Subject: five-axis air bearing stage

We are a small precision machine shop that builds positioning stages to order, mostly for firms that make wafer inspection machines. We need a design for a five-axis air bearing stage and expect to build 30 a year. We will not make moulds or casting patterns for it, and one fitter builds each stage.

It carries wafers of up to 200 mm, held by vacuum, under fixed optics. It needs 200 x 200 mm of level travel, 5 mm of height, and tip and tilt of 2 degrees each way. The load is up to 8 kg, with its centre within 30 mm of the middle. During loading, at standstill, that weight may bear on the rim. A 200 mm move may take 0.7 s and is repeated every 4 s. Readings on the level axes must be 5 nm or finer, and true from switch-on without a reference run.

The stage bolts to a granite table with six M6 screws: two rows 425 mm apart, with three at 125 mm pitch in each. In motion it must stay within 700 x 700 mm about that pattern and 230 mm above the table. Two people lift it, so 45 kg is the limit. Some customers will take only the level axes and bolt on their own tooling, with M5 screws on a 25 mm grid.

It works in a clean room. The machine supplies 60 L/min of dry air at 4.5 bar and a vacuum line, each by 6 mm tube, and 48 V from a controller rack whose cables end in D-sub plugs of 25, 44 and 9 ways.

If the air fails, the stage must stop before its bearings touch. If the power fails, no point of the loaded platform may sink faster than 100 mm/s. Moving cables wear, so they must be replaceable with the stage on its table.

The designer's answer:

**What moves, and how hard it must be pushed**

I allow 20 kg for the carriage with everything on it, payload included, and 29 kg once the cross beam is added. Covering 200 mm in 0.7 s needs 4 × 0.2 / 0.7² = 1.6 m/s², or 47 N on the heavier axis. An ironless linear motor of 39 N continuous and 85 N peak does this. At its peak it gives 85 / 29 = 2.9 m/s², so the move takes 0.52 s and tops out near 0.77 m/s. Repeated every 4 s, that is 85 × √(0.52 / 4) = 31 N rms.

**Two level axes in one plane**

Stacking one axis on the other is the plain layout. A second guide and carriage would add 34 + 24 = 58 mm and raise the platform from 177 to 235 mm, above the limit. Instead, both axes float on one base. A beam crosses the base and travels along it. The carriage straddles the beam but stands on the base through two side blocks, so the beam guides it without bearing its weight.

The base is 450 x 382 mm. At the hard stops, 105 mm from the middle, the carriage reaches 208 and 185 mm and stays on the slab. A 90 mm coil with 210 mm between stops needs exactly the 300 mm magnet track. One track lies in a pocket under the base and the other in the beam.

Aluminium 6061-T6 settles the mass. The base is about 13 kg; in steel it would be 39 kg and take the stage to about 60 kg.

**Keeping 10 µm of air everywhere**

Beam, two end blocks and a lower bridge form a closed frame round the 29 mm slab. Pads above lift, pads below preload, and the end blocks guide on the slab's long edges. The carriage has no room for a frame of its own, so twelve magnets pull it with about 130 N toward steel strips in the beam. Weight and magnets make 326 N on 2 × 38 × 160 mm of side block, a mean pressure of 0.27 bar from a supply of 4.5.

The X motor sits 106 mm below the platform top. Even with all the mass at that height, 85 N tips the carriage with 9 N m. Weight and magnets resist with 326 × 0.06 = 20 N m.

Bearing faces are ground, hard anodised to 80 µm, then ground again and matched. One block of each pair is set on foil while its screws are tightened, so the fitter sets the gap without adjusters.

**Height, tip and tilt from three wedges**

A lift stage under two tilting cradles would stack three mechanisms. Three vertical motors are flatter, but each would hold 33 N all day, heating the space under the wafer. Three wedges with a 1:5 slope cut that to 6.6 N, and a balance spring bears 4 N of it at mid height.

The pivots stand on a 100 mm radius. Two degrees lifts one by 3.5 mm, which takes 17.5 mm of wedge; the stops are at 18. A slope of 1:10 would need 35 mm and push the wedge's end to a radius of 187 mm, through the cover wall at 175.

With the load 30 mm off centre, the nearest pivot carries 48 N. At the top of the stroke the spring gives only 2 N, so the motor holds 48 × 0.2 − 2 = 8 N of its rated 16. With 80 N on the rim, the nearest pivot takes 100 N and the motor up to 18 N, within its 58 N peak but only for short spells, so the stage is loaded with all three wedges on their outer stops. With the load between two pivots, the third is pulled up with 33 N; magnets hold its shoe to the ramp with 55 N.

**Joints and platform**

Each shoe holds a hardened 12 mm ball stud between two greased bronze cones, pressed together by a wave spring so that there is no play. The wedges' radial guides locate the platform sideways and in yaw.

The platform is 250 mm across. Its inner vacuum zone ends under the rim of a 200 mm wafer. The outer zone is fed through 0.25 mm orifices, so that it can lie open. A carrier plate beneath distributes the vacuum.

**Making thirty a year**

Blocks, plates, wedges and cover are milled from solid, and bearing faces are ground. Studs and cones are turned. Air grooves are milled open and closed with bonded 1.5 mm aluminium strips; other passages are drilled and plugged. Lids, trays, magnet strips and the 2.5 mm stainless cable brackets are laser cut. Motors, 1 nm absolute read heads, scales, orifices, wave springs, cables and fittings are bought.

**Cables, air and a failed supply**

A cable chain serves the beam, low along the rear edge and away from the wafer. Two flat bands, 54 x 14 mm, roll between beam and carriage. Bands and chain end in plugs and push-in fittings that are reached with the stage on its table. A connector box at the rear takes the rack's three D-subs, the vacuum line and an earth screw.

Air enters through a shut-off valve. A pressure switch opens the stop circuit below 4 bar, and the rack brakes with the motors: 0.52 / 2 = 0.26 s from top speed. When the lift drives lose power, relays on the junction board, not in the model yet, short the wedge coils. Their drag is about (16 / 0.55)² / (1.5 × 19) = 30 N s/m.

**Building and servicing it**

The base is bolted to a raised open stand and never turned over. The Y track goes in from below, then beam, end blocks and bridge close round the slab. The X motor and carriage follow. The lift module is built on a bench and screwed on, then the platform, and the cover drops over the platform last. Bands, chain and air service finish the job.

**Check against the brief**

- Level travel: met, 200 x 200 mm.
- Height, tip and tilt: 5 mm and ±2° are each met alone, not together. At either end of the height range 1.1 mm of pivot lift remains, or 0.6°. Full tip and full tilt together are also out of reach. Does the buyer need all three at once? Full tip and tilt lift a pivot by 3.5 × (cos 30° + sin 30°) = 4.8 mm, so that would take (2.5 + 4.8) / 0.2 = 36.5 mm of wedge each way, and a wider module.
- Load of 8 kg, 30 mm off centre: met at rest, where every pivot stays pressed down with at least 17 N. To be tested under acceleration, once the buyer gives the height of its centre.
- Load on the rim: missed by estimate. The shoes hold, and the outer stop spares the nearest motor, but the far wedge's film is good for only about 10 N of pull, as from a load 80 mm off centre, and here it gets 33 N. At the outer stop that pull acts 18 mm from the middle of the wedge's magnets and tips it, so they must grow in step with it, from 45 N to at least 45 × 33 / 10 = 150 N a wedge; whether they fit under the ramp, and how thin the loaded films then run over the whole stroke, has to be worked out. To be tested.
- Move time: met by calculation, 0.52 s, before settling.
- Readings: met, 1 nm and absolute.
- 200 mm wafer by vacuum: met, as the inner grooves end within a radius of 98 mm. Smaller wafers leave them open and may not hold: the buyer must name the sizes, and the platform needs a zone for each. A 300 mm wafer would strike the bands.
- Bolt pattern: met, two rows 425 mm apart, each of three M6 at 125 mm pitch.
- M5 grid: met once the lift module and its adapter are off and their two dowels, which stand out of the carriage, are left out; the customer's tooling must then carry the cable brackets and seal the air port.
- Space in motion: met, 594 x 590 x 205 mm even at the stops, and at most 306 mm from the pattern's centre.
- Mass: 35 kg by estimate, to be weighed.
- Air: met by calculation. 106 orifices of 0.1 mm pass about 44 L/min.
- Vacuum, 48 V and D-sub connections: met, with a 6 mm fitting, 48 V motors and sockets of 25, 44 and 9 ways.
- Air failure: not shown. Braking takes 0.26 s, and the model has no reservoir or non-return valve. How long the air in the lines bears the stage has to be worked out, and both added if that is too short; then to be tested.
- Power failure: (48 × 0.2 − 2) / 30 × 0.2 gives 51 mm/s at the nearest pivot and about 56 at the rim; to be tested. With the load on the rim, a wedge free to run would let the nearest pivot sink at (100 × 0.2 − 2) / 30 × 0.2 = 0.12 m/s. So the buyer's rack must bar loading until the read heads show all three wedges on their outer stops, and keep them there until the load is centred. The stops hold the loaded pivots and spare their motors; the loader hands over at that height. Only a wedge whose pivot bears less than 6 / 0.2 = 30 N can then run, driven inward by 6 N of spring. The far one is the fastest, as the pull on its pivot adds to that: (33 × 0.2 + 6) / 30 × 0.2 gives 84 mm/s upward at that pivot and half as much downward at the loaded rim, also to be tested. An empty platform rises instead.
- Cable replacement on the table: met for chain and bands; the short leads to the wedges also flex, and need the module opened, on the table, with the cable brackets taken off first.
- Clean room: particle count to be tested; the chain's pins and the greased joints are the likely sources.
- Volume and tooling: met; no piece needs a mould or pattern. One fitter can lift every unit, at most about 13 kg.

Some weak spots stay open. The bridge runs only 1 mm above the granite, so a dropped screw can jam it; the feet must grow into the 230 − 205 = 25 mm of height left. The rubber stops suit slow runs only; dampers must take the 29 × 0.77² / 2 = 8.6 J of a fast one. The Y coil's screws are reached from below, with the stage off its table, and changing the X motor means lifting off the carriage. Cable clamps stand 28 mm above the wafer plane; at the ends of travel, optics lower than that have about 24 mm of radius, and under 20 mm if an axis runs onto its stop. Whether such repairs and that room will do is for the buyer to say; if not, motor mounts and clamps must move.

The model that follows still has the weaker wedge magnets. I won't release it before they and the other open points are put right and the buyer has answered, also on height, tip and tilt.

design.py (build123d, millimetres) builds the pieces and their assembly, and ends with product, the parts list, where each made piece names the folder of its shop programs. Its other words: bodies: what moves as one, the first standing still; joins: how the copies of a body hold; joints: a tree, each at 0 in the pose drawn; holds_by: the pair that keeps a setting, or hand, or load; stops: copies that meet at the end of a range; loops: pins that close a linkage; springs: their two ends; cables: drawn only; order: each copy with the way it comes from, and how far; show: about six seconds of the product at work; stands: false if it is held, hung or bolted down; mounted: what a wall, door or bench holds; hosted: borne by the machine named in part_of; slings: cloth or cord fast to two bodies; part_of: the larger machine; carries: the load of its use; yearly: how many are made in a year; spec: the ratings, loads, sizes and flows of such a product; drives: what moves each axis; tools: tool points with their payload. Part 1 of 4:

FILE: design.py
"""Five-axis air bearing stage: a planar XY stage under a three-wedge Z, tip and tilt module."""

from functools import cache
from math import atan, cos, degrees, radians, sin, sqrt, tan
from typing import NamedTuple

from build123d import *


# ---------------------------------------------------------------- sizes: axes
FILM = 0.01  # air between bearing faces, whose sizes are the finished ones: they are ground and matched after hard anodising
XY_STOP = 105  # hard stops, 5 beyond the travel of 200 x 200
BEAM_X, CARRIAGE_Y = 19, -9
LEG_ANGLES = (270, 30, 150)
PIVOT_R = 100
SLOPE, WEDGE_STOP = 0.2, 18  # 1:5 gives each pivot 3.6 of lift each way: 2.5 of Z, or 2 degrees of tip or tilt
RAMP_ANGLE = degrees(atan(SLOPE))

# ---------------------------------------------------------------- sizes: bought units
COIL_L, HEADER_W, HEADER_H, BLADE_W, BLADE_T = 90, 14, 24, 40, 5  # X and Y motors
TRACK_L, TRACK_W, TRACK_H, YOKE_T, SPACER_W, POLE_PITCH = 300, 51, 21, 4.5, 10, 15
MOTOR_GAP = 0.5
TRACK_SCREWS, COIL_SCREWS = (-135, -45, 45, 135), (-37.5, 37.5)
MOTOR_EDGE = 11  # the track's open edge, from the middle of beam and base
COIL_LEAD = (5, 8.5)  # where the coil's lead leaves its header
MINI_COIL_L, MINI_HEADER_L, MINI_HEADER_W, MINI_HEADER_H, MINI_BLADE_W, MINI_BLADE_T = 56, 72, 8, 13, 26, 3  # wedge motors
MINI_TRACK_L, MINI_TRACK_W, MINI_TRACK_H, MINI_YOKE_T, MINI_SPACER_W, MINI_POLE_PITCH = 96, 35, 14, 3, 8, 8
MINI_TRACK_SCREW, MINI_COIL_SCREW = 36, 32
HEAD_L, HEAD_T, HEAD_H, HEAD_SCREW, HEAD_SCREW_BACK, HEAD_FACE = 35, 10, 13.5, 9, 6.5, 38  # encoder read heads
SCALE_W, SCALE_T, RIDE_HEIGHT, LONG_SCALE_L, SHORT_SCALE_L = 8, 1.5, 2.2, 230, 50
GLAND_L = 3
JET_D, JET_L, JET_FEED, ORIFICE = 3, 2, 2.5, 0.1  # 106 restrictors, bonded flush in masked seats, pass 44 L/min at most
JET_POCKET_D, JET_POCKET_H = 2, 0.015  # in the restrictor's nose; so shallow that no film hammers
O_RING_D, O_RING_CORD, O_RING_SEAT = 4, 1.5, 1.2  # squeezed 20%
MAGNET_D, MAGNET_T, SHOE_MAGNET_T = 12, 3, 4
BUMPER_D, BUMPER_H, STOP_D, STOP_H = 19, 10, 10, 8
ELBOW_H, ELBOW_L, UNION_L, TUBE_SOCKET = 7.5, 16, 12, 9
BARB_H, BARB_L = 4, 7
CAP_D, CAP_T, CAP_GRIP = 12, 6, 0.6
CLIP_BORE, ARM_CLIP_BORE, CLIP_T, CLIP_W, CLIP_ARM = 6.5, 8, 1.1, 8, 8
COUPLING_PITCH, COUPLING_H, COUPLING_FOOT, COUPLING_XS = 3, 7.4, 1.5, (5, 21, 30)  # Micro-Fit; socket and plug, from the foot's screw
COUPLINGS = {"Motor coupling": 4, "Encoder coupling": 8, "Power coupling": 14, "Signal coupling": 24}  # ways
TUBE_UNION_D, POST_D, POST_NECK, POST_GROOVE, POST_HEAD, POST_THREAD = 9, 5, 3, 1.2, 2.5, 4
GROMMET_T, GROMMET_LIP = 1, 0.8

# ---------------------------------------------------------------- sizes: XY stage
BASE_L, BASE_W, BASE_H = 450, 382, 49
FOOT_W, FOOT_L, FOOT_H = 35, 290, 20
MOUNT_X, MOUNT_Y, MOUNT_SCREW_L = 212.5, 125, 55  # six M6 on 425 x 250
LOCK_X, LOCK_Y = 215, 25
BOX_SCREW_X, BOX_SCREW_YS = -205, (153, 184)
BASE_BUMPER_Y = 178
POCKET_L, LANE_L, POCKET_R = 310, 344, 6.5  # motor pockets
POCKET_BACK, POCKET_FRONT = MOTOR_EDGE - TRACK_W - 2, HEAD_FACE + RIDE_HEIGHT + SCALE_T
LANE_PLAY = 1.5
X_LANE_END = 180  # the leads of the X coil and head rise out of the lane clear of its end, with the carriage on its rear stop
END_L, END_T, END_CORNER = 200, 24, 8.5
END_H = BASE_H - FOOT_H + 2 * FILM
BEAM_W, BEAM_H, BEAM_L = 130, 33, BASE_W + 2 * (FILM + END_T)
END_Y = BASE_W / 2 + FILM
FRAME_SCREW_XS, END_SCREW_X, FRAME_DOWEL_X = (12, 38), 25, 45.5
AIR_X, RISER_IN, PAD_JET_YS, END_JET_XS = 54, 10, (160, 180), (62, 86)
BEAM_GALLERY_Z, PAD_Y, PAD_RELIEF = 23, 147, 1
STRIP_L, STRIP_W, STRIP_T = 376, 14, 3
STRIP_BED = 0.5  # elastic adhesive, so that the steel grows apart from the beam; an aluminium strip under it seals the air
GROOVE_W, GROOVE_H, LID_T = 4, 2, 1.5  # air grooves under bonded strips
BEAM_BUMPER_Z = 17
Y_COUPLING_X, Y_COUPLING_ZS = -32.5, (14, 3.5)  # motor and encoder, on the beam's rear end
BRIDGE_H, BRIDGE_WEB = 19, 11
BRIDGE_STRIP_L, BRIDGE_STRIP_W = 416, 12
BRIDGE_POCKET = (76, 100, 7, 112)  # width, length, depth, place
DUCT_X, DUCT_W = -25, 12  # way for the Y leads
CARRIAGE_W, CARRIAGE_L, CARRIAGE_T = 180, 160, 24
SIDE_W, SIDE_H, SIDE_SLOPE = 38, 34, 13
SIDE_X = BEAM_W / 2 + FILM
SIDE_SCREW_XS, SIDE_SCREW_YS = (71, 84), (-74, -37, 0, 37, 74)
SIDE_AIR_X, SIDE_PORT_Y, SIDE_JET_YS, SIDE_GALLERY_Z, SIDE_DOWEL_Y = 77.5, 60, (20, 60), 11, 18.5
GRID_PITCH = 25  # 25 M5 holes
MAGNET_YS, CARRIAGE_GALLERY_Z, CARRIAGE_INLET_Z = (12.5, 37.5, 62.5), 9, 6  # twelve magnets pull with 130 N
CARRIAGE_NOTCH, X_COUPLING_XS, X_COUPLING_Z = (10, 40, 55), (3, 46), 13  # way and couplings for the X leads
SIDE_LOCK_Z = 10

# ---------------------------------------------------------------- sizes: module
ADAPTER_T, ARM_X, ARM_YS = 10, 187, (9, 84)
TUBE_HOLE, TUBE_HOLE_D, ARM_CLIP_X = (178, 45), 8, 135
MODULE_SCREWS = ((0, 2 * GRID_PITCH), (-2 * GRID_PITCH, -GRID_PITCH), (2 * GRID_PITCH, -GRID_PITCH))
MODULE_DOWELS = ((-37.5, -12.5), (37.5, -12.5))
MODULE_H = 60
LOBE_R, LOBE_HALF, SHOULDER_R, FLANK, CREASE_R = 179, 12, 71, 139, 10
BODY_T, REBATE = 10, 1
COVER_H, COVER_WALL, COVER_TOP, COVER_EDGE, COVER_GAP = 43, 4, 3, 6, 2
COVER_SCREW, BOSS_R, BOSS_BLEND = (124, 75), 8.5, 8.5
SEAM_ANGLE, SEAM_D, SEAM_DEPTH = 75, 4, 0.4  # upright seams, on each shoulder near its flank
RIM_H, RIM_DEPTH = 4, 0.6  # sunk band over the joint of cover and body
EARTH_SCREW = (-79, -138)
BOARD_L, BOARD_W, BOARD_T, BOARD_AT, BOARD_SCREWS = 86, 32, 1.6, (12, 114), ((-39, 10.5), (-4.5, -2), (39, 10.5))
BOARD_CORNER, BOARD_HOLE, BOARD_POCKET, BOARD_BOSS_D, BOARD_BOSS_H, BOARD_LEDGE = 2, 3.2, 6, 7, 3.5, 1.5
BOARD_WINDOW = (-35, 34.5, 3, 18)  # in the floor under the board: the trunks plug in from below, with the module shut
PLUG_PITCH, PLUG_W, PLUG_H, TRUNK_ROW, BRANCH_ROW = 2, 4.5, 8, 10.5, -11.5  # JST PH
TRUNK_PLUGS = {"J1": (10, -23), "J5": (16, 15)}  # ways and place, under the board
BRANCH_PLUGS = {"J2": (4, -37), "J3": (4, -26), "J4": (4, -15), "J6": (7, -0.5), "J7": (7, 16.5), "J8": (7, 33.5)}  # on top
CLIP_AT, VACUUM_PORT = (12, 72), (114, -50)
WEDGE_L, WEDGE_W, WEDGE_H, RAMP_MID = 76, 44, 31, 10.5
STEP_U, STEP_H = 16, 27  # the cheeks are lower where the carrier passes over them
FLANGE_L, FLANGE_W, FLANGE_H, NOTCH_W = 116, 56, 10, 34
GUIDE_U = -6  # the middle of runners and rails, which are as long as the cover lets them be
WEDGE_MAGNET_PITCH, WEDGE_STRIP_L, WEDGE_STRIP_SEAT = 15, 84, STRIP_T + 0.5  # three magnets pull each wedge down with 45 N
SHOE_L, SHOE_W, SHOE_GALLERY_Z, SHOE_JET, SHOE_INLET_Z = 38, 30, 8, (12.5, 11), 4.5
SHOE_MAGNET_U, RAMP_STRIP_L, RAMP_STRIP_T, RAMP_STRIP_SEAT = 11, 70, 1.9, 2  # two magnets hold each shoe down with 55 N; 80 N on the rim lift it with 33
KEEP_Z, KEEP_H, KEEP_DEPTH, KEEP_PLAY = 0.5, 2.5, 1.5, 0.4  # grooves for the shoe's ribs; ribs and rail lips run clear
BALL_D, BALL_Z, NECK_D, NECK_R, NECK_END = 12, 10.5, 5, 1, 8.5
STUD_D, STUD_FLATS, STUD_SPIGOT, STUD_SLOT_L, STUD_LEAD_IN = 8, 6, 3, 14, 0.8  # the flats key the stud in a slot of the carrier
SOCKET_D, SEAT_ZS, SEAT_BORE, SEAT_ANGLE, SLIP_FIT = 16, (2, 5), 9, 35, 0.03  # two greased cones hold each ball without play
WAVE_SPRING_H, WAVE_SPRING_FREE, WAVE_SPRING_BORE = 1.6, 2.4, 12.4  # it presses the upper cone down with 45 N
RETAINER_L, RETAINER_W, RETAINER_T, RETAINER_BORE, RETAINER_SCREW = 18, 29, 2, 13.5, 11  # the bore clears the stud's head, which leans by the ramp's angle and the full tilt
RAIL_L, RAIL_W, RAIL_H, LIP_W, RAIL_SCREW, RAIL_SCREW_V = 96, 17, 13, 3, 18, 5.5
RAIL_JETS, RAIL_GALLERY_V = (28, 38), 12  # the films bear 2.9 N m of yaw; the motor beside the wedge makes 0.7, at its peak 2.5
RAIL_V, RAIL_VENT, RAIL_SET = FLANGE_W / 2 + FILM, 1.5, 0.3
FLOOR_JET_U, FLOOR_JET_V, BARB_U, STOP_VS = 29, 21.5, 20, (-7, 0)  # the inner stop lies beside the air groove
POST_US, SPRING_V, SPRING_Z = (-46, 34), 49, 22.5  # the balance spring, from a post on the deck to one on the wedge
SPRING_WIRE, SPRING_D, SPRING_COILS, SPRING_STRETCH = 0.6, 6.5, 56, 35  # 0.115 N/mm: 4 N at mid height bears platform and half the payload
RISER_L, RISER_W = 86, 10
MINI_TRACK_V = -(WEDGE_W / 2 + MINI_HEADER_W + MOTOR_GAP)
RISER_V = MINI_TRACK_V - MINI_TRACK_W + MINI_SPACER_W / 2
MINI_MOTOR_Z = RAIL_H - REBATE + MINI_TRACK_H / 2
WEDGE_HEAD_V = WEDGE_W / 2 + SCALE_T + RIDE_HEIGHT
PLATE_ARM_W, PLATE_HEAD, PLATE_SEAT = 16, (74, 96), LID_T + 0.1  # the plate is bonded flush, on 0.1 of glue
PLATFORM_D, PLATFORM_T, PLATFORM_EDGE = 250, 10, 0.8
VACUUM_RINGS, SPOKE_END, VACUUM_GROOVE_W, VACUUM_GROOVE_H, RING_BREAK = (13, 51, 101.5), 122, 1.5, 0.5, 5
INNER_SPOKE_END = 97  # a land under the rim of a 200 mm wafer parts the spokes into two zones
VACUUM_ORIFICE, VACUUM_JET_DEPTH = 0.25, 8  # the outer zone's six holes leak 3 L/min while they lie open
LIFT_PIN_R, LIFT_PIN_D, DIAGONAL_RS = 20, 4.5, (90, 109)
CARRIER_D, CARRIER_T, CARRIER_POCKET, RIB_W, PLATFORM_DOWEL = 230, 7, (60, 90, 3.5), 12, 36
VACUUM_PORT_ANGLE = 330

# ---------------------------------------------------------------- sizes: cable management and services
BAND_X, BAND_W, BAND_T, TONGUE_W, LOOP_Y = 156, 54, 14, 40, -65  # the loops clear the cover at the front stop of X
POD_PITCH, POD_WALL, CLAMP_SQUEEZE = 12.8, 1.3, 0.8  # a clamp squeezes its band by so much before the cap meets the seat
CLAMP_W, CLAMP_L, CLAMP_SCREW, CLAMP_EAR, CLAMP_ROOF, SEAT_T, CLAMP_Y = 58, 25, 24.5, 5, 2, 3, 38
CLAMP_SLOT = (38, 4, 1, -16)  # across the cap's roof: length, width, depth, place
TRAY_YS, TRAY_END, COUPLING_Y, POWER_COUPLING_X, SIGNAL_COUPLING_X, TUBE_UNION_X = (270, 296), 6, 285, -95, 56, 100
BRACKET_T, BRACKET_BEND, BRACKET_H, BRACKET_TOP = 2.5, 2.5, 80, 62.5
BRACKET_SCREW_YS, BRACKET_WINDOW, TIE_Y, TIE_X = (21, 69), (134, 177, 47, 66), 72, 12.5
BRACKET_RELIEF = 6  # the arm's threads begin so deep: the screws stretch over two diameters and keep their preload
BAR_Y, BAR_T, BAR_H, BAR_FOOT, BAR_FOOT_X, BAR_EDGE = 254, 8, 19, 7.5, 126, 1
LEFT_BAR, RIGHT_BAR = (21, 189, 4, 7), (0, 187, 0, 18)  # inner end, outer end, and their chamfers
LEFT_BAR_SCREWS, RIGHT_BAR_SCREWS = (28, 58), (10, 58)
BAR_MOUNT_T, BAR_MOUNT_STEM, BAR_MOUNT_HEAD, BAR_MOUNT_FRONT = 6, 90, 16, 188
BAR_MOUNT_SCREWS = (15, (193, 210))
CHAIN_Y, CHAIN_W, CHAIN_H, CHAIN_PITCH, CHAIN_END_L, CHAIN_SCREW = 243.5, 27, 12, 20, 24, 9.5
CHAIN_FIXED_X, CHAIN_MOVING_X, CHAIN_LOOP_X, CHAIN_WALL, CHAIN_PIN = -215, -42, 47.5, 1.2, 4
# The connector box lies under the chain; its places count from the chain's fixed end.
BOX_XS, BOX_PANEL_Y, BOX_Z, BOX_H, BOX_WALL, BOX_PANEL = (-1, 205), 27.5, 3, 13.5, 2.5, 5
BOX_ARM, BOX_BAY = (21, -97.5), (38, -51.5)  # right side and front of the arm, and of the bay in which the lines turn
BOX_ROOM, BOX_MOUTH_Y, BOX_LID_SCREWS = (12, 185), -27, ((5, -20), (5, 21), (199, 20))
D_SUBS = {"Motor socket": (136, 47, 41.3), "Encoder socket": (80, 47, 41.3), "Stop socket": (35, 25, 19.3)}  # place, screw pitch, rear shell; D-sub B and E
D_SUB_H, D_SUB_BACK, D_SUB_PLAY, NOTCH_H = 10.7, 10, 1.2, 11.4  # cut-outs of 42.5 and 20.5 x 11.4 by IEC 60807
VACUUM_X, BOX_EARTH_X = 174, 189
SERVICE_AT, SERVICE_L, SERVICE_W, SERVICE_H, SERVICE_FOOT, SERVICE_POST = (-248, 241, 1), 32, 21, 58.5, 9, 10  # low enough for the left band to pass over it
SERVICE_SCREW, SERVICE_GALLERY_Y, SWITCH_SCREW_YS = (27, 6), 2, (-4, 8)
VALVE_AT, VALVE_LUG, VALVE_THREAD = (-7, -26.5, 23), 16, 8  # on a lug, so that its handle turns clear of the table
SWITCH_Z, SWITCH_T, SWITCH_H, SWITCH_YS, SWITCH_FLANGE = 46.5, 13, 25, (-61, -15), (4, 14)
STAY_W, STAY_L, STAY_H, STAY_SCREW = 14, 23, 9, 6
STAY_X, STAY_Y = (STAY_W - BASE_L) / 2, (BASE_W - STAY_L) / 2
VALVE_D, VALVE_L, VALVE_INLET, KNOB_D, KNOB_L, TOMMY_D, TOMMY_L, TOMMY_ANGLE = 14, 15, 16, 15, 19, 4, 37, 25

# ---------------------------------------------------------------- levels above the feet
Z_BRIDGE = FOOT_H - FILM - BRIDGE_H
Z_BEAM = BASE_H + FILM
Z_CARRIAGE = Z_BEAM + SIDE_H
Z_ADAPTER = Z_CARRIAGE + CARRIAGE_T
Z_BODY = Z_ADAPTER + ADAPTER_T
Z_DECK = Z_BODY + BODY_T
Z_PLATFORM = Z_BODY + MODULE_H - PLATFORM_T
Z_CARRIER = Z_PLATFORM - CARRIER_T
Z_BOARD = Z_DECK - BOARD_POCKET + BOARD_BOSS_H
Z_X_MOTOR = Z_CARRIAGE - HEADER_H / 2
Z_Y_MOTOR = Z_BRIDGE + BRIDGE_WEB + HEADER_H / 2
Z_BAR_MOUNT = Z_BEAM + BEAM_H
Z_BAR = Z_BAR_MOUNT + BAR_MOUNT_T
Z_LOWER_CLAMP, Z_UPPER_CLAMP = Z_BAR - BAR_FOOT, Z_ADAPTER + BRACKET_H
Z_LOOP, LOOP_R = (Z_UPPER_CLAMP + Z_LOWER_CLAMP) / 2, (Z_UPPER_CLAMP - Z_LOWER_CLAMP) / 2 + SEAT_T
Z_CHAIN = BOX_Z + BOX_H + LID_T
SHOE_H = BALL_Z + SEAT_ZS[1] + WAVE_SPRING_H
RAMP_U = (FILM + BALL_Z) * sin(radians(RAMP_ANGLE))  # the shoe stands so that its ball is over the wedge's middle
RAMP_Z = RAMP_MID + RAMP_U * SLOPE
Z_PIVOT = Z_DECK + FILM + RAMP_Z + (FILM + BALL_Z) * cos(radians(RAMP_ANGLE))
RAMP_STOP = WEDGE_STOP / cos(radians(RAMP_ANGLE))
STUD_L = Z_CARRIER + STUD_SPIGOT - Z_PIVOT

# ---------------------------------------------------------------- holes
PITCH = {3: 0.5, 4: 0.7, 5: 0.8, 6: 1, 8: 1.25, 10: 1.5}
TAP_DRILL = {3: 2.5, 4: 3.3, 5: 4.2, 6: 5, 8: 6.8, 10: 8.5}
CLEARANCE = {3: 3.4, 4: 4.5, 5: 5.5, 6: 6.6}
COUNTERBORE = {3: (6, 3.2), 4: (8, 4.3), 5: (9.5, 5.5), 6: (11, 6.5)}
DOWEL_D = 4
DOWEL_SLOT_L, DOWEL_SLOT_W = 5, DOWEL_D + SLIP_FIT  # of two dowels, one locates in a reamed hole and the other only clocks, in a slot


class Holes(NamedTuple):
    """A pattern of like holes. Each mouth is a point and the way in; the first reach of the hole is tapped, counterbored or reamed to size."""
    mouths: list
    drill: float
    depth: float
    through: bool = False
    step: str = ""
    size: float = 0
    reach: float = 0


def tapped(mouths, m, reach, depth=None):
    return Holes(mouths, TAP_DRILL[m], depth or reach + 3 * PITCH[m], False, "tap", m, reach)


def tapped_through(mouths, m, depth):
    return Holes(mouths, TAP_DRILL[m], depth, True, "tap", m, depth)


def clear(mouths, m, depth):
    return Holes(mouths, CLEARANCE[m], depth, True)


def sunk(mouths, m, depth, d=None, reach=None):
    return Holes(mouths, CLEARANCE[m], depth, True, "counterbore", d or COUNTERBORE[m][0], reach or COUNTERBORE[m][1])


def reamed(mouths, reach, through=False):
    return Holes(mouths, DOWEL_D - 0.2, reach if through else reach + 1, through, "ream", DOWEL_D, reach)


class DowelSlot(NamedTuple):
    """The ends of its centre line, the level of its mouth, the way in and its depth."""
    ends: list
    z: float
    way: tuple
    depth: float


def dowel_slot(hole, place):
    """The slot for a pair's second dowel points at the first one's hole, so that the distance between the two is free."""
    ((x, y, z), way), = hole.mouths
    half = (Vector(place) - Vector(x, y)).normalized() * (DOWEL_SLOT_L - DOWEL_SLOT_W) / 2
    return DowelSlot([(place[0] + side * half.X, place[1] + side * half.Y) for side in (-1, 1)], z, way, hole.reach)


def jets(mouths, depth):
    return Holes(mouths, JET_FEED, depth, False, "counterbore", JET_D, JET_L)


def ports(mouths, depth, through=False):
    return Holes(mouths, 3, depth, through, "counterbore", O_RING_D + 2 * O_RING_CORD, O_RING_SEAT)


def magnet_seats(mouths, depth=MAGNET_T):
    return Holes(mouths, 0, 0, False, "counterbore", MAGNET_D + 0.1, depth)


def both(*values):
    return [side * v for side in (-1, 1) for v in values]


def grid(xs, ys):
    return [(x, y) for x in xs for y in ys]


def turned(point, angle):
    x, y = point
    return x * cos(radians(angle)) - y * sin(radians(angle)), x * sin(radians(angle)) + y * cos(radians(angle))


def circle_of(radius, count, start=0):
    return [turned((radius, 0), start + k * 360 / count) for k in range(count)]


def on_legs(points, origin=PIVOT_R):
    return [turned((origin + u, v), angle) for angle in LEG_ANGLES for u, v, *_ in points]


def down(z, points):
    return [((x, y, z), (0, 0, -1)) for x, y in points]


def up(z, points):
    return [((x, y, z), (0, 0, 1)) for x, y in points]


def along(way, points):
    return [(point, way) for point in points]


def from_sides(half, points):
    return [((side * half, y, z), (-side, 0, 0)) for side in (-1, 1) for y, z in points]


def from_ends(half, points):
    return [((x, side * half, z), (0, -side, 0)) for side in (-1, 1) for x, z in points]


def cut_holes(table):
    """Cuts a table of holes into the part being built."""
    for holes in table.values():
        with Locations(*[Plane(point, z_dir=way) for point, way in holes.mouths]):
            if holes.step:
                Cylinder(holes.size / 2, holes.reach, align=STANDING, mode=Mode.SUBTRACT)
            if holes.depth > holes.reach:
                Cylinder(holes.drill / 2, holes.depth, align=STANDING, mode=Mode.SUBTRACT)


def cut_slot(slot):
    """Cuts a dowel's slot into the part being built."""
    start, end = map(Vector, slot.ends)
    with BuildSketch(Plane.XY.offset(slot.z)) as outline:
        SlotCenterPoint((start + end) / 2, end, DOWEL_SLOT_W)
    extrude(outline.sketch, slot.depth, slot.way, mode=Mode.SUBTRACT)


def span(x0, x1, y0, y1, radius=0, mode=Mode.ADD):
    """A rectangle between limits, in the sketch being built."""
    with Locations(((x0 + x1) / 2, (y0 + y1) / 2)):
        if radius:
            RectangleRounded(abs(x1 - x0), abs(y1 - y0), radius, mode=mode)
        else:
            Rectangle(abs(x1 - x0), abs(y1 - y0), mode=mode)


def nearest(vertices, points):
    return [vertices.sort_by_distance((x, y, 0))[0] for x, y in points]


STANDING = (Align.CENTER, Align.CENTER, Align.MIN)
HANGING = (Align.CENTER, Align.CENTER, Align.MAX)
TRACK_SCREW_ACROSS = MOTOR_EDGE - TRACK_W + SPACER_W / 2
COIL_SCREW_ACROSS = MOTOR_EDGE + MOTOR_GAP + HEADER_W / 2
FRAME_Y, RISER_Y = END_Y + END_T / 2, END_Y + RISER_IN
BUMPER_AT = XY_STOP + BUMPER_D / 2

# ================================================================ XY stage
BASE_TRACK_SEAT, BASE_LANE = Z_Y_MOTOR + TRACK_H / 2, Z_Y_MOTOR + HEADER_H / 2 + LANE_PLAY
BASE_HOLES = {
    "mounting screws": sunk(down(BASE_H, grid(both(MOUNT_X), (-MOUNT_Y, 0, MOUNT_Y))), 6, BASE_H),
    "shipping lock screws": tapped(down(BASE_H, grid(both(LOCK_X), both(LOCK_Y))), 5, 10),
    "switch stay screws": tapped(down(BASE_H, [(STAY_X, STAY_Y + y) for y in both(STAY_SCREW)]), 4, 10.5),
    "connector box screws": tapped(up(FOOT_H, grid([BOX_SCREW_X], BOX_SCREW_YS)), 6, 12),
    "bumper screws": tapped(up(FOOT_H, grid(both(BEAM_W / 2 + BUMPER_AT), both(BASE_BUMPER_Y))), 5, 9),
    "track screws": tapped(up(BASE_TRACK_SEAT, grid(TRACK_SCREWS, [TRACK_SCREW_ACROSS])), 4, 9.5),
}


def make_base():
    with BuildPart() as base:
        with BuildSketch(Plane.XY.offset(FOOT_H)):
            Rectangle(BASE_L, BASE_W)
        extrude(amount=BASE_H - FOOT_H)
        with BuildSketch():
            with GridLocations(BASE_L - FOOT_W, 0, 2, 1):
                Rectangle(FOOT_W, FOOT_L)
        extrude(amount=FOOT_H)
        with BuildSketch(Plane.XY.offset(FOOT_H)):  # seat of the Y track
            span(-POCKET_L / 2, POCKET_L / 2, POCKET_BACK, POCKET_FRONT, POCKET_R)
        extrude(amount=BASE_TRACK_SEAT - FOOT_H, mode=Mode.SUBTRACT)
        with BuildSketch(Plane.XY.offset(FOOT_H)):  # lane of coil and read head
            span(-LANE_L / 2, LANE_L / 2, MOTOR_EDGE - 1, POCKET_FRONT, POCKET_R)
        extrude(amount=BASE_LANE - FOOT_H, mode=Mode.SUBTRACT)
        cut_holes(BASE_HOLES)
    return base.part


BEAM_TRACK_SEAT = Z_X_MOTOR - TRACK_H / 2 - Z_BEAM
BEAM_LANE_FLOOR = Z_X_MOTOR - HEADER_H / 2 - LANE_PLAY - Z_BEAM
STRIP_SEAT = STRIP_T + STRIP_BED + LID_T
BEAM_DOWELS = grid(both(FRAME_DOWEL_X), [-FRAME_Y])
BEAM_HOLES = {
    "frame screws": tapped(up(0, grid(both(*FRAME_SCREW_XS, END_SCREW_X), both(FRAME_Y))), 5, 14),
    "coupling screws": tapped(along((0, -1, 0), [(Y_COUPLING_X, BEAM_L / 2, z) for z in Y_COUPLING_ZS]), 3, 5.5),
    "dowel": reamed(up(0, BEAM_DOWELS[:1]), 7),
    "lift jets": jets(up(0, grid(both(AIR_X), both(*PAD_JET_YS))), BEAM_H - STRIP_SEAT - GROOVE_H + 0.5),
    "air risers": Holes(up(0, grid(both(AIR_X), [RISER_Y])), 3, BEAM_GALLERY_Z),
    "cross gallery": tapped(from_sides(BEAM_W / 2, [(RISER_Y, BEAM_GALLERY_Z)]), 8, 10, BEAM_W / 2 + 0.5),
    "strip galleries": tapped(along((0, -1, 0), [(x, BEAM_L / 2, BEAM_GALLERY_Z) for x in both(AIR_X)]), 5, 6.5, BEAM_L / 2 - PAD_JET_YS[1] + 2),
    "air outlet": tapped(along((0, -1, 0), [(0, BEAM_L / 2, BEAM_GALLERY_Z)]), 5, 6.5, BEAM_L / 2 - RISER_Y),
    "bumper screws": tapped(from_sides(BEAM_W / 2, [(y, BEAM_BUMPER_Z) for y in both(CARRIAGE_L / 2 + BUMPER_AT)]), 5, 9),
    "track screws": tapped(down(BEAM_TRACK_SEAT, grid([TRACK_SCREW_ACROSS], TRACK_SCREWS)), 4, 9.5, BEAM_TRACK_SEAT)._replace(through=True),
    "bar mount screws": tapped(down(BEAM_H, grid(both(BAR_MOUNT_SCREWS[0]), BAR_MOUNT_SCREWS[1])), 4, 7.5),
}
BEAM_SLOT = dowel_slot(BEAM_HOLES["dowel"], BEAM_DOWELS[1])


def make_beam():
    with BuildPart() as beam:
        Box(BEAM_W, BEAM_L, BEAM_H, align=STANDING)
        Box(BEAM_W, 2 * PAD_Y, PAD_RELIEF, align=STANDING, mode=Mode.SUBTRACT)  # leaves a lift pad at each end
        top = Plane.XY.offset(BEAM_H)
        with BuildSketch(top):  # seat of the X track
            span(POCKET_BACK, POCKET_FRONT, -POCKET_L / 2, POCKET_L / 2, POCKET_R)
        extrude(amount=BEAM_TRACK_SEAT - BEAM_H, mode=Mode.SUBTRACT)
        with BuildSketch(top):  # lane of coil and read head
            span(MOTOR_EDGE - 1, POCKET_FRONT, -POCKET_L / 2, X_LANE_END, POCKET_R)
        extrude(amount=BEAM_LANE_FLOOR - BEAM_H, mode=Mode.SUBTRACT)
        with BuildSketch(top):  # seats of the preload strips
            with GridLocations(2 * AIR_X, 0, 2, 1):
                SlotOverall(STRIP_L + 0.3, STRIP_W + 0.3, rotation=90)
        extrude(amount=-STRIP_SEAT, mode=Mode.SUBTRACT)
        with BuildSketch(top):  # air grooves under them
            with GridLocations(2 * AIR_X, 0, 2, 1):
                SlotCenterToCenter(2 * PAD_JET_YS[1], GROOVE_W, rotation=90)
        extrude(amount=-STRIP_SEAT - GROOVE_H, mode=Mode.SUBTRACT)
        cut_holes(BEAM_HOLES)
        cut_slot(BEAM_SLOT)
    return beam.part


def flat_strip(length, width, thickness):
    with BuildPart() as strip:
        with BuildSketch():
            SlotOverall(length, width, rotation=90)
        extrude(amount=thickness)
    return strip.part


def make_beam_strip():
    return flat_strip(STRIP_L, STRIP_W, LID_T)


def make_preload_strip():
    return flat_strip(STRIP_L, STRIP_W, STRIP_T)


# The front end block is doweled; the rear one is pressed to the base on a foil of two films while its own screws are tightened.
END_HOLES = {
    "beam screws": sunk(up(0, grid(both(END_SCREW_X), [END_T / 2])), 5, END_H),
    "frame screws": clear(down(END_H, grid(both(*FRAME_SCREW_XS), [END_T / 2])), 5, END_H),
    "beam dowels": reamed(down(END_H, grid(both(FRAME_DOWEL_X), [END_T / 2])), 6),
    "bridge dowel": reamed(up(0, [(0, END_T / 2)]), 6),
    "upper ports": ports(down(END_H, grid(both(AIR_X), [RISER_IN])), END_H / 2 + 0.5),
    "lower ports": ports(up(0, grid(both(AIR_X), [RISER_IN])), END_H / 2 + 0.5),
    "galleries": tapped(from_sides(END_L / 2, [(RISER_IN, END_H / 2)]), 5, 6.5, END_L / 2 - AIR_X + 2),
    "guide jets": jets(along((0, 1, 0), [(x, 0, END_H / 2) for x in both(*END_JET_XS)]), RISER_IN),
}


def make_end_block():
    with BuildPart() as block:
        with BuildSketch() as outline:
            span(-END_L / 2, END_L / 2, 0, END_T)
            chamfer(outline.vertices().group_by(Axis.Y)[-1], END_CORNER)
        extrude(amount=END_H)
        cut_holes(END_HOLES)
    return block.part


BRIDGE_HOLES = {
    "frame screws": sunk(up(0, grid(both(*FRAME_SCREW_XS), both(FRAME_Y))), 5, BRIDGE_H),
    "dowels": reamed(down(BRIDGE_H, [(0, -FRAME_Y)]), 7),
    "preload jets": jets(down(BRIDGE_H, grid(both(AIR_X), both(*PAD_JET_YS))), BRIDGE_H - LID_T - GROOVE_H + 0.5),
    "air risers": Holes(down(BRIDGE_H, grid(both(AIR_X), both(RISER_Y))), 3, BRIDGE_H - LID_T - GROOVE_H + 0.5),
    "coil screws": sunk(up(0, grid(COIL_SCREWS, [COIL_SCREW_ACROSS])), 4, BRIDGE_WEB),
    "read head screws": tapped(down(BRIDGE_H, grid(both(HEAD_SCREW), [HEAD_FACE - HEAD_SCREW_BACK])), 3, 7),
}


def make_bridge():
    with BuildPart() as bridge:
        Box(BEAM_W, BEAM_L, BRIDGE_H, align=STANDING)
        with BuildSketch(Plane.XY.offset(BRIDGE_WEB)):  # leaves two pads and the read head's boss
            Rectangle(BEAM_W, 2 * PAD_Y)
            span(DUCT_X - DUCT_W / 2, DUCT_X + DUCT_W / 2, 0, BEAM_L / 2)
            span(-HEAD_L / 2, HEAD_L / 2, HEAD_FACE - HEAD_T, HEAD_FACE, mode=Mode.SUBTRACT)
        extrude(amount=BRIDGE_H, mode=Mode.SUBTRACT)
        width, length, depth, place = BRIDGE_POCKET
        with BuildSketch():
            with GridLocations(0, 2 * place, 1, 2):
                RectangleRounded(width, length, 10)
        extrude(amount=depth, mode=Mode.SUBTRACT)
        with BuildSketch():  # seats of the strips
            with GridLocations(2 * AIR_X, 0, 2, 1):
                SlotOverall(BRIDGE_STRIP_L + 0.4, BRIDGE_STRIP_W + 0.4, rotation=90)
        extrude(amount=LID_T, mode=Mode.SUBTRACT)
        with BuildSketch():  # air grooves from the rear end block to the front one
            with GridLocations(2 * AIR_X, 0, 2, 1):
                SlotCenterToCenter(2 * RISER_Y, GROOVE_W, rotation=90)
        extrude(amount=LID_T + GROOVE_H, mode=Mode.SUBTRACT)
        cut_holes(BRIDGE_HOLES)
    return bridge.part


def make_bridge_strip():
    return flat_strip(BRIDGE_STRIP_L, BRIDGE_STRIP_W, LID_T)


GRID = [k * GRID_PITCH for k in range(-2, 3)]
SIDE_DOWELS = grid([-SIDE_AIR_X], both(SIDE_DOWEL_Y))
CARRIAGE_HOLES = {
    "mounting grid": tapped(down(CARRIAGE_T, grid(GRID, GRID)), 5, 10),
    "side block screws": sunk(down(CARRIAGE_T, grid(both(*SIDE_SCREW_XS), SIDE_SCREW_YS)), 5, CARRIAGE_T),
    "coil screws": sunk(down(CARRIAGE_T, grid([COIL_SCREW_ACROSS], COIL_SCREWS)), 4, CARRIAGE_T, reach=6),
    "module dowels": reamed(down(CARRIAGE_T, MODULE_DOWELS), 5),
    "module port": ports(down(CARRIAGE_T, [(0, -SIDE_PORT_Y)]), CARRIAGE_T - CARRIAGE_GALLERY_Z),
    "side block dowel": reamed(up(0, SIDE_DOWELS[:1]), 7),
    "side block ports": Holes(up(0, grid(both(SIDE_AIR_X), [-SIDE_PORT_Y])), 3, CARRIAGE_GALLERY_Z),
    "magnet seats": magnet_seats(up(0, grid(both(AIR_X), both(*MAGNET_YS)))),
    "read head screws": tapped(up(0, grid([HEAD_FACE - HEAD_SCREW_BACK], both(HEAD_SCREW))), 3, 7),
    "cross gallery": tapped(from_sides(CARRIAGE_W / 2, [(-SIDE_PORT_Y, CARRIAGE_GALLERY_Z)]), 10, 12.3, CARRIAGE_W / 2 + 0.5),
    "coupling screws": tapped(along((0, -1, 0), [(x, CARRIAGE_L / 2, X_COUPLING_Z) for x in X_COUPLING_XS]), 3, 5.5),
    "air inlet": tapped(along((0, 1, 0), [(-SIDE_AIR_X, -CARRIAGE_L / 2, CARRIAGE_INLET_Z)]), 5, 6.5, CARRIAGE_L / 2 - SIDE_PORT_Y),
}
CARRIAGE_SLOT = dowel_slot(CARRIAGE_HOLES["side block dowel"], SIDE_DOWELS[1])


def make_carriage_top():
    with BuildPart() as top:
        with BuildSketch():
            Rectangle(CARRIAGE_W, CARRIAGE_L)
            span(*CARRIAGE_NOTCH, CARRIAGE_L, 8.5, Mode.SUBTRACT)
        extrude(amount=CARRIAGE_T)
        cut_holes(CARRIAGE_HOLES)
        cut_slot(CARRIAGE_SLOT)
    return top.part


# The left side block is doweled; the right one is set to the beam in the same way as the rear end block.
SIDE_GALLERY_X = SIDE_AIR_X - SIDE_X
SIDE_HOLES = {
    "carriage screws": tapped(down(SIDE_H, grid([x - SIDE_X for x in SIDE_SCREW_XS], SIDE_SCREW_YS)), 5, 13),
    "dowels": reamed(down(SIDE_H, grid([SIDE_GALLERY_X], both(SIDE_DOWEL_Y))), 6),
    "ports": ports(down(SIDE_H, grid([SIDE_GALLERY_X], both(SIDE_PORT_Y))), SIDE_H - SIDE_GALLERY_Z),
    "gallery": tapped(from_ends(CARRIAGE_L / 2, [(SIDE_GALLERY_X, SIDE_GALLERY_Z)]), 8, 10, CARRIAGE_L / 2 + 0.2),
    "lift jets": jets(up(0, grid([SIDE_GALLERY_X], both(*SIDE_JET_YS))), SIDE_GALLERY_Z),
    "guide jets": jets(along((1, 0, 0), [(0, y, SIDE_GALLERY_Z) for y in both(*SIDE_JET_YS)]), SIDE_GALLERY_X),
    "shipping lock screws": tapped(along((-1, 0, 0), [(SIDE_W, y, SIDE_LOCK_Z) for y in both(LOCK_Y)]), 5, 10),  # for the packing's angles
}


def make_side_block():
    with BuildPart() as block:
        with BuildSketch(Plane.XZ) as section:
            span(0, SIDE_W, 0, SIDE_H)
            chamfer(nearest(section.vertices(), [(SIDE_W, SIDE_H)]), SIDE_SLOPE)
        extrude(amount=CARRIAGE_L / 2, both=True)
        cut_holes(SIDE_HOLES)
    return block.part


# ================================================================ module
BRACKET_SCREWS = from_sides(ARM_X, [(y, ADAPTER_T / 2) for y in BRACKET_SCREW_YS])
ADAPTER_HOLES = {
    "carriage screws": sunk(down(ADAPTER_T, grid(both(GRID[-1]), both(GRID[-1]))), 5, ADAPTER_T),
    "module screws": clear(down(ADAPTER_T, MODULE_SCREWS), 5, ADAPTER_T),
    "dowel": reamed(down(ADAPTER_T, MODULE_DOWELS[:1]), ADAPTER_T, True),
    "module port": ports(down(ADAPTER_T, [(0, -SIDE_PORT_Y)]), ADAPTER_T, True),
    "bracket screw reliefs": Holes(BRACKET_SCREWS, CLEARANCE[4], BRACKET_RELIEF),
    "bracket screws": tapped(BRACKET_SCREWS, 4, BRACKET_RELIEF + 9),
    "clip screws": tapped(along((0, -1, 0), [(x, ARM_YS[1], ADAPTER_T / 2) for x in both(ARM_CLIP_X)]), 3, 7),
    "tube holes": Holes(down(ADAPTER_T, grid(both(TUBE_HOLE[0]), [TUBE_HOLE[1]])), TUBE_HOLE_D, ADAPTER_T, True),
}
ADAPTER_SLOT = dowel_slot(ADAPTER_HOLES["dowel"], MODULE_DOWELS[1])


def make_adapter():
    with BuildPart() as adapter:
        with BuildSketch() as outline:
            span(-CARRIAGE_W / 2, CARRIAGE_W / 2, -CARRIAGE_L / 2, CARRIAGE_L / 2, 4)
            span(-ARM_X, ARM_X, *ARM_YS)
            fillet(nearest(outline.vertices(), grid(both(CARRIAGE_W / 2), ARM_YS[:1])), 8.5)
        extrude(amount=ADAPTER_T)
        cut_holes(ADAPTER_HOLES)
        cut_slot(ADAPTER_SLOT)
    return adapter.part


@cache
def three_lobes(inset=0):
    """Outline of the module: three lobes with round shoulders, and between them flanks that lie a little further in."""
    shoulder, flank = SHOULDER_R - inset, FLANK - inset
    across, aside = turned((LOBE_R - SHOULDER_R, 0), 60 - LOBE_HALF)
    half = aside - sqrt(shoulder**2 - (flank - across) ** 2)
    with BuildSketch() as outline:
        with BuildLine():
            for angle in LEG_ANGLES:
                tips = [turned((LOBE_R - inset, 0), angle + a) for a in both(LOBE_HALF)]
                RadiusArc(turned((flank, half), angle - 60), tips[0], -shoulder)
                RadiusArc(*tips, inset - LOBE_R)
                RadiusArc(tips[1], turned((flank, -half), angle + 60), -shoulder)
                Line(*[turned((flank, t), angle + 60) for t in both(half)])
        make_face()
        fillet(outline.vertices().sort_by_distance((0, 0, 0))[:6], CREASE_R + inset)
    return outline.sketch


COVER_SCREWS = on_legs(grid([COVER_SCREW[0]], both(COVER_SCREW[1])), 0)
SEAMS = on_legs([Vector(turned((LOBE_R - SHOULDER_R, 0), side * LOBE_HALF)) + turned((SHOULDER_R + SEAM_D / 2 - SEAM_DEPTH, 0), side * SEAM_ANGLE) for side in (-1, 1)], 0)


@cache
def cover_room(play=0):
    """Inside of the cover's wall, with its six bosses."""
    plain = three_lobes(COVER_WALL + BOSS_BLEND)
    with BuildSketch() as room:
        add(plain)
        with Locations(*COVER_SCREWS):
            Circle(BOSS_R + BOSS_BLEND, mode=Mode.SUBTRACT)
        offset(amount=BOSS_BLEND - play, kind=Kind.ARC)
    return room.sketch


@cache
def gallery_outline(play=0):
    with BuildSketch() as outline:
        with PolarLocations(0, 3, LEG_ANGLES[0]):
            span(0, PIVOT_R, -PLATE_ARM_W / 2 - play, PLATE_ARM_W / 2 + play)
        with PolarLocations(PIVOT_R, 3, LEG_ANGLES[0]):
            Rectangle(PLATE_HEAD[0] + 2 * play, PLATE_HEAD[1] + 2 * play)
        fillet(outline.vertices(), 6)
    return outline.sketch


RAIL_FEED_V = RAIL_V + RAIL_GALLERY_V
AIR_GROOVES = [[(0, 0), (PIVOT_R + FLOOR_JET_U, 0)], *[grid([PIVOT_R + u], both(v)) for u, v in ((-FLOOR_JET_U, FLOOR_JET_V), (GUIDE_U, RAIL_FEED_V), (FLOOR_JET_U, FLOOR_JET_V))]]
BOARD_BOSSES = [(BOARD_AT[0] + x, BOARD_AT[1] + y) for x, y in BOARD_SCREWS]
TO_GROOVE = BODY_T - LID_T - GROOVE_H + 0.5
BODY_HOLES = {
    "mounting screws": sunk(down(BODY_T, MODULE_SCREWS), 5, BODY_T, reach=3.5),
    # a pair under each end of a wedge, and one under its shoe, on the groove that feeds the rails
    "lift jets": jets(down(BODY_T, on_legs(grid([*both(FLOOR_JET_U), GUIDE_U], both(FLOOR_JET_V)))), TO_GROOVE),
    "rail feeds": Holes(down(BODY_T - REBATE, on_legs(grid([GUIDE_U], both(RAIL_FEED_V)))), JET_FEED, TO_GROOVE - REBATE),
    "shoe feeds": tapped(down(BODY_T, on_legs([(BARB_U, 0)], 0)), 3, 4.5, TO_GROOVE),
    "rail screws": tapped_through(down(BODY_T - REBATE, on_legs(grid([GUIDE_U + u for u in both(RAIL_SCREW)], both(RAIL_V + RAIL_SCREW_V)))), 4, BODY_T - REBATE - PLATE_SEAT),
    "track screws": tapped_through(down(BODY_T, on_legs(grid(both(MINI_TRACK_SCREW), [RISER_V]))), 3, BODY_T),
    "stop screws": tapped(down(BODY_T, on_legs([*zip(both(WEDGE_L / 2 + WEDGE_STOP + STOP_D / 2), STOP_VS)])), 3, 6, 7),
    "spring posts": tapped(down(BODY_T, on_legs([(POST_US[0], SPRING_V)])), 3, 5),
    "vacuum port": tapped_through(down(BODY_T, [VACUUM_PORT]), 5, BODY_T),
    "clip screw": tapped_through(down(BODY_T, [CLIP_AT]), 3, BODY_T),
    "cover screws": tapped_through(down(BODY_T - REBATE, COVER_SCREWS), 5, BODY_T - REBATE),
    "board screws": tapped_through(down(Z_BOARD - Z_BODY, BOARD_BOSSES), 3, Z_BOARD - Z_BODY),
    "dowel": reamed(up(0, MODULE_DOWELS[:1]), 5.5),
    "earth screw": tapped(up(0, [EARTH_SCREW]), 4, 6.1, 7.3),
    "seams": Holes(up(0, SEAMS), SEAM_D, BODY_T - REBATE, True),
}
BODY_SLOT = dowel_slot(BODY_HOLES["dowel"], MODULE_DOWELS[1])


def make_module_body(holes=BODY_HOLES):
    outline, spigot, seat = three_lobes(), cover_room(0.2), gallery_outline(0.3)
    with BuildPart() as body:
        extrude(outline, BODY_T - REBATE, (0, 0, 1))
        extrude(spigot, BODY_T, (0, 0, 1))  # locates the cover
        deck = Plane.XY.offset(BODY_T)
        with BuildSketch(deck):  # recesses that vent the films; the motor's rail lies against its wall, the other is set on foil
            with PolarLocations(PIVOT_R, 3, LEG_ANGLES[0]):
                for side, play in ((-1, 0), (1, RAIL_SET)):
                    span(*[GUIDE_U + u for u in both(RAIL_L / 2 + 4)], side * (RAIL_V - RAIL_VENT), side * (RAIL_V + RAIL_W + play), 3.5)
        extrude(amount=-REBATE, mode=Mode.SUBTRACT)
        with BuildSketch(deck):  # seats of the preload strips
            with PolarLocations(PIVOT_R, 3, LEG_ANGLES[0]):
                SlotOverall(WEDGE_STRIP_L + 0.3, STRIP_W + 0.3)
        extrude(amount=-WEDGE_STRIP_SEAT, mode=Mode.SUBTRACT)
        for depth, front in ((BOARD_POCKET - BOARD_BOSS_H, 1), (BOARD_POCKET, -BOARD_LEDGE)):
            with BuildSketch(deck):  # pocket of the junction board, with a ledge under its front edge
                with Locations(BOARD_AT):
                    span(*both(BOARD_L / 2 + 4), -BOARD_W / 2 - front, BOARD_W / 2 + 2.5, 3.5)
            extrude(amount=-depth, mode=Mode.SUBTRACT)
        with BuildSketch(deck.offset(-BOARD_POCKET)):
            with Locations(*BOARD_BOSSES):
                Circle(BOARD_BOSS_D / 2)
        extrude(amount=BOARD_BOSS_H)
        with BuildSketch():
            with Locations(BOARD_AT):
                span(*BOARD_WINDOW, 5.5)
        extrude(amount=BODY_T, mode=Mode.SUBTRACT)
        extrude(seat, PLATE_SEAT, (0, 0, 1), mode=Mode.SUBTRACT)
        with BuildSketch():  # air grooves to the three legs
            with PolarLocations(0, 3, LEG_ANGLES[0]):
                for start, end in AIR_GROOVES:
                    SlotCenterPoint((Vector(start) + end) / 2, end, GROOVE_W)
        extrude(amount=LID_T + GROOVE_H, mode=Mode.SUBTRACT)
        cut_holes(holes)
        cut_slot(BODY_SLOT)
    return body.part

def make_gallery_plate():
    outline = gallery_outline()
    with BuildPart() as plate:
        extrude(outline, LID_T, (0, 0, 1))
        with Locations((0, -SIDE_PORT_Y)):
            Hole(1.5)
    return plate.part


def make_wedge_strip():
    return flat_strip(WEDGE_STRIP_L, STRIP_W, STRIP_T)


COVER_HOLES = {
    "screws": sunk(down(COVER_H, COVER_SCREWS), 5, COVER_H, CAP_D, CAP_T + 5),
    "seams": Holes(down(COVER_H, SEAMS), SEAM_D, COVER_H, True),
}


def make_cover(holes=COVER_HOLES):
    outline, rim, room = three_lobes(), three_lobes(RIM_DEPTH), cover_room()
    with BuildPart() as cover:
        extrude(Pos(0, 0, RIM_H) * outline, COVER_H - RIM_H, (0, 0, 1))
        fillet(cover.edges().group_by(Axis.Z)[-1], COVER_EDGE)
        extrude(rim, RIM_H, (0, 0, 1))
        extrude(room, COVER_H - COVER_TOP, (0, 0, 1), mode=Mode.SUBTRACT)
        Cylinder(PLATFORM_D / 2 + COVER_GAP, COVER_H, align=STANDING, mode=Mode.SUBTRACT)
        cut_holes(holes)
    return cover.part


RAIL_JET_Z, RAIL_LIP_Z = REBATE + FLANGE_H / 2, REBATE + FLANGE_H + KEEP_PLAY
RAIL_HOLES = {
    "screws": sunk(down(RAIL_H, grid(both(RAIL_SCREW), [RAIL_SCREW_V])), 4, RAIL_H),
    "read head screws": tapped(down(RAIL_H, grid(both(HEAD_SCREW), [WEDGE_HEAD_V + HEAD_SCREW_BACK - RAIL_V])), 3, 7),
    "port": ports(up(0, [(0, RAIL_GALLERY_V)]), RAIL_JET_Z),
    "gallery": tapped([((u, RAIL_GALLERY_V, RAIL_JET_Z), (-u / abs(u), 0, 0)) for u in both(RAIL_L / 2)], 5, 6.5, RAIL_L / 2 + 0.2),
    "guide jets": jets(along((0, 1, 0), [(u, 0, RAIL_JET_Z) for u in both(*RAIL_JETS)]), RAIL_GALLERY_V),
}


def make_guide_rail():
    with BuildPart() as rail:
        with BuildSketch(Plane.YZ):
            span(0, RAIL_W, 0, RAIL_H)
            span(-LIP_W, 0, RAIL_LIP_Z, RAIL_H)
        extrude(amount=RAIL_L / 2, both=True)
        cut_holes(RAIL_HOLES)
    return rail.part


RISER_HOLES = {"track screws": clear(down(RAIL_H - REBATE, grid(both(MINI_TRACK_SCREW), [0])), 3, RAIL_H - REBATE)}


def make_track_riser():
    with BuildPart() as riser:
        Box(RISER_L, RISER_W, RAIL_H - REBATE, align=STANDING)
        cut_holes(RISER_HOLES)
    return riser.part


CHANNEL_W = SHOE_W + 2 * FILM
RAMP = Pos(RAMP_U, 0, RAMP_Z) * Rot(0, -RAMP_ANGLE, 0)  # on the ramp, under the middle of the shoe
WEDGE_HOLES = {
    "coil screws": tapped_through(along((0, 1, 0), [(u, -WEDGE_W / 2, MINI_MOTOR_Z - FILM) for u in both(MINI_COIL_SCREW)]), 3, (WEDGE_W - CHANNEL_W) / 2),
    "magnet seats": magnet_seats(up(0, [(k * WEDGE_MAGNET_PITCH, 0) for k in (-1, 0, 1)])),
    "spring post": tapped(along((0, -1, 0), [(POST_US[1], WEDGE_W / 2, SPRING_Z - FILM)]), 3, POST_THREAD + 0.8, 5.6),
}


def wedge_blank():
    with BuildPart() as blank:
        with BuildSketch():  # the runners cover the jets at both ends of the stroke, and pass the stops
            span(*[GUIDE_U + u for u in both(FLANGE_L / 2)], *both(FLANGE_W / 2))
            for side in (-1, 1):
                span(side * WEDGE_L / 2, side * FLANGE_L, -NOTCH_W / 2, NOTCH_W / 2, 6.5, Mode.SUBTRACT)
        extrude(amount=FLANGE_H)
        with BuildSketch(Plane.XZ):
            span(-WEDGE_L / 2, WEDGE_L / 2, 0, STEP_H)
            span(STEP_U, WEDGE_L / 2, 0, WEDGE_H)
        extrude(amount=WEDGE_W / 2, both=True)
    return blank.part


def make_wedge():
    blank = wedge_blank()
    with BuildPart() as wedge:
        add(blank)
        with BuildSketch(Plane(RAMP)):  # the shoe's channel
            Rectangle(2 * WEDGE_L, CHANNEL_W)
        extrude(amount=2 * WEDGE_H, mode=Mode.SUBTRACT)
        with BuildSketch(Plane(RAMP).offset(KEEP_Z)):  # grooves that keep the shoe in, and vent its films
            Rectangle(2 * WEDGE_L, CHANNEL_W + 2 * KEEP_DEPTH)
        extrude(amount=KEEP_H, mode=Mode.SUBTRACT)
        with BuildSketch(Plane(RAMP)):  # seat of the ramp strip
            SlotOverall(RAMP_STRIP_L + 0.3, STRIP_W + 0.3)
        extrude(amount=-RAMP_STRIP_SEAT, mode=Mode.SUBTRACT)
        cut_holes(WEDGE_HOLES)
    return wedge.part


def make_ramp_strip():
    """Its ground face is bonded flush with the ramp, against a flat; the shoe's magnets are potted flush in the same way."""
    return flat_strip(RAMP_STRIP_L, STRIP_W, RAMP_STRIP_T)


SPRING_L = POST_US[1] - POST_US[0] - POST_D


def make_balance_spring():
    """An extension spring, hooked in the grooves of its two posts."""
    with BuildPart() as spring:
        Cylinder(SPRING_D / 2, SPRING_L, align=STANDING)
        Hole(SPRING_D / 2 - SPRING_WIRE)
    return spring.part


RETAINER_SCREWS = grid([0], both(RETAINER_SCREW))
RIB_ZS = (KEEP_Z + KEEP_PLAY - FILM, KEEP_Z + KEEP_H - KEEP_PLAY - FILM)
SHOE_HOLES = {
    "lift jets": jets(up(0, grid(both(SHOE_JET[0]), both(SHOE_JET[1]))), SHOE_GALLERY_Z),
    "guide jets": jets(from_ends(SHOE_W / 2, grid(both(SHOE_JET[0]), [SHOE_GALLERY_Z])), SHOE_W / 2 + 0.5),
    "air inlet": tapped(along((1, 0, 0), [(-SHOE_L / 2, SHOE_JET[1], SHOE_INLET_Z)]), 3, 4, SHOE_L / 2 + SHOE_JET[0]),
    "magnet seats": magnet_seats(up(0, grid(both(SHOE_MAGNET_U), [0])), SHOE_MAGNET_T),
    "room for the ball": Holes(down(BALL_Z - SEAT_ZS[1], [(0, 0)]), 0, 0, False, "counterbore", 7, BALL_D / 2 - SEAT_ZS[1] + 0.3),
    "retainer screws": tapped(down(SHOE_H, RETAINER_SCREWS), 3, 7),
}


def make_shoe():
    with BuildPart() as shoe:
        with BuildSketch(Plane.YZ):
            span(*both(SHOE_W / 2 - KEEP_PLAY), 0, RIB_ZS[0])
            span(*both(CHANNEL_W / 2 + KEEP_DEPTH - KEEP_PLAY), *RIB_ZS)
            span(*both(SHOE_W / 2), RIB_ZS[1], SHOE_H)  # ground to match its wedge
        extrude(amount=SHOE_L / 2, both=True)
        with Locations((0, 0, BALL_Z - SEAT_ZS[1])):
            Cylinder(SOCKET_D / 2, SHOE_H, align=STANDING, mode=Mode.SUBTRACT)
        cut_holes(SHOE_HOLES)
    return shoe.part


STUD_HOLES = {"platform screw": tapped(down(STUD_L, [(0, 0)]), 4, 5.7, 7)}
STUD_CHAMFER, STUD_FLAT_L = 0.5, STUD_SPIGOT + 1


def stud_blank():
    with BuildPart() as stud:
        with BuildSketch(Plane.XZ) as section:
            Circle(BALL_D / 2)
            span(0, NECK_D / 2, 0, NECK_END)
            span(0, STUD_D / 2, NECK_END, STUD_L)
            span(-BALL_D, 0, -BALL_D, STUD_L, mode=Mode.SUBTRACT)
            fillet(nearest(section.vertices(), grid([NECK_D / 2], (sqrt(BALL_D**2 - NECK_D**2) / 2, NECK_END))), NECK_R)
            chamfer(nearest(section.vertices(), [(STUD_D / 2, STUD_L)]), STUD_CHAMFER)
        revolve(axis=Axis.Z)
    return stud.part


def make_pivot_stud():
    blank = stud_blank()
    with BuildPart() as stud:
        add(blank)
        with Locations(*[(0, y, STUD_L) for y in both((STUD_FLATS - SLIP_FIT + STUD_D) / 2)]):
            Box(STUD_D, STUD_D, STUD_FLAT_L, align=HANGING, mode=Mode.SUBTRACT)
        cut_holes(STUD_HOLES)
    return stud.part


def cone_radius(z):
    """Of the cone that touches the ball, at this height over its centre."""
    return (BALL_D / 2 - z * sin(radians(SEAT_ANGLE))) / cos(radians(SEAT_ANGLE))


def make_ball_seat():
    """The origin is the ball's centre."""
    near, far = SEAT_ZS
    with BuildPart() as seat:
        with BuildSketch(Plane.XZ):
            span(SEAT_BORE / 2, (SOCKET_D - SLIP_FIT) / 2, near, far)
            Polygon((0, near), (cone_radius(near), near), (cone_radius(far), far), (0, far), align=None, mode=Mode.SUBTRACT)
        revolve(axis=Axis.Z)
    return seat.part


def make_ball_retainer():
    with BuildPart() as retainer:
        with BuildSketch():
            RectangleRounded(RETAINER_L, RETAINER_W, 4)
            Circle(RETAINER_BORE / 2, mode=Mode.SUBTRACT)
            with Locations(*RETAINER_SCREWS):
                Circle(CLEARANCE[3] / 2, mode=Mode.SUBTRACT)
        extrude(amount=RETAINER_T)
    return retainer.part


PIVOTS = on_legs([(0, 0)])
LIFT_PINS = circle_of(LIFT_PIN_R, 3, 90)
PLATFORM_DOWELS = grid(both(PLATFORM_DOWEL), [0])
CARRIER_HOLES = {
    "stud screws": clear(down(CARRIER_T, PIVOTS), 4, CARRIER_T - STUD_SPIGOT),
    "platform screws": sunk(up(0, circle_of(DIAGONAL_RS[1], 4, 45)), 4, CARRIER_T, 7.5, 4),
    "dowel": reamed(down(CARRIER_T, PLATFORM_DOWELS[:1]), 4.5),
    "lift pins": Holes(up(0, LIFT_PINS), LIFT_PIN_D, CARRIER_T, True),
    "vacuum port": tapped_through(up(0, [turned((VACUUM_RINGS[1], 0), VACUUM_PORT_ANGLE)]), 5, CARRIER_T),
}
CARRIER_SLOT = dowel_slot(CARRIER_HOLES["dowel"], PLATFORM_DOWELS[1])
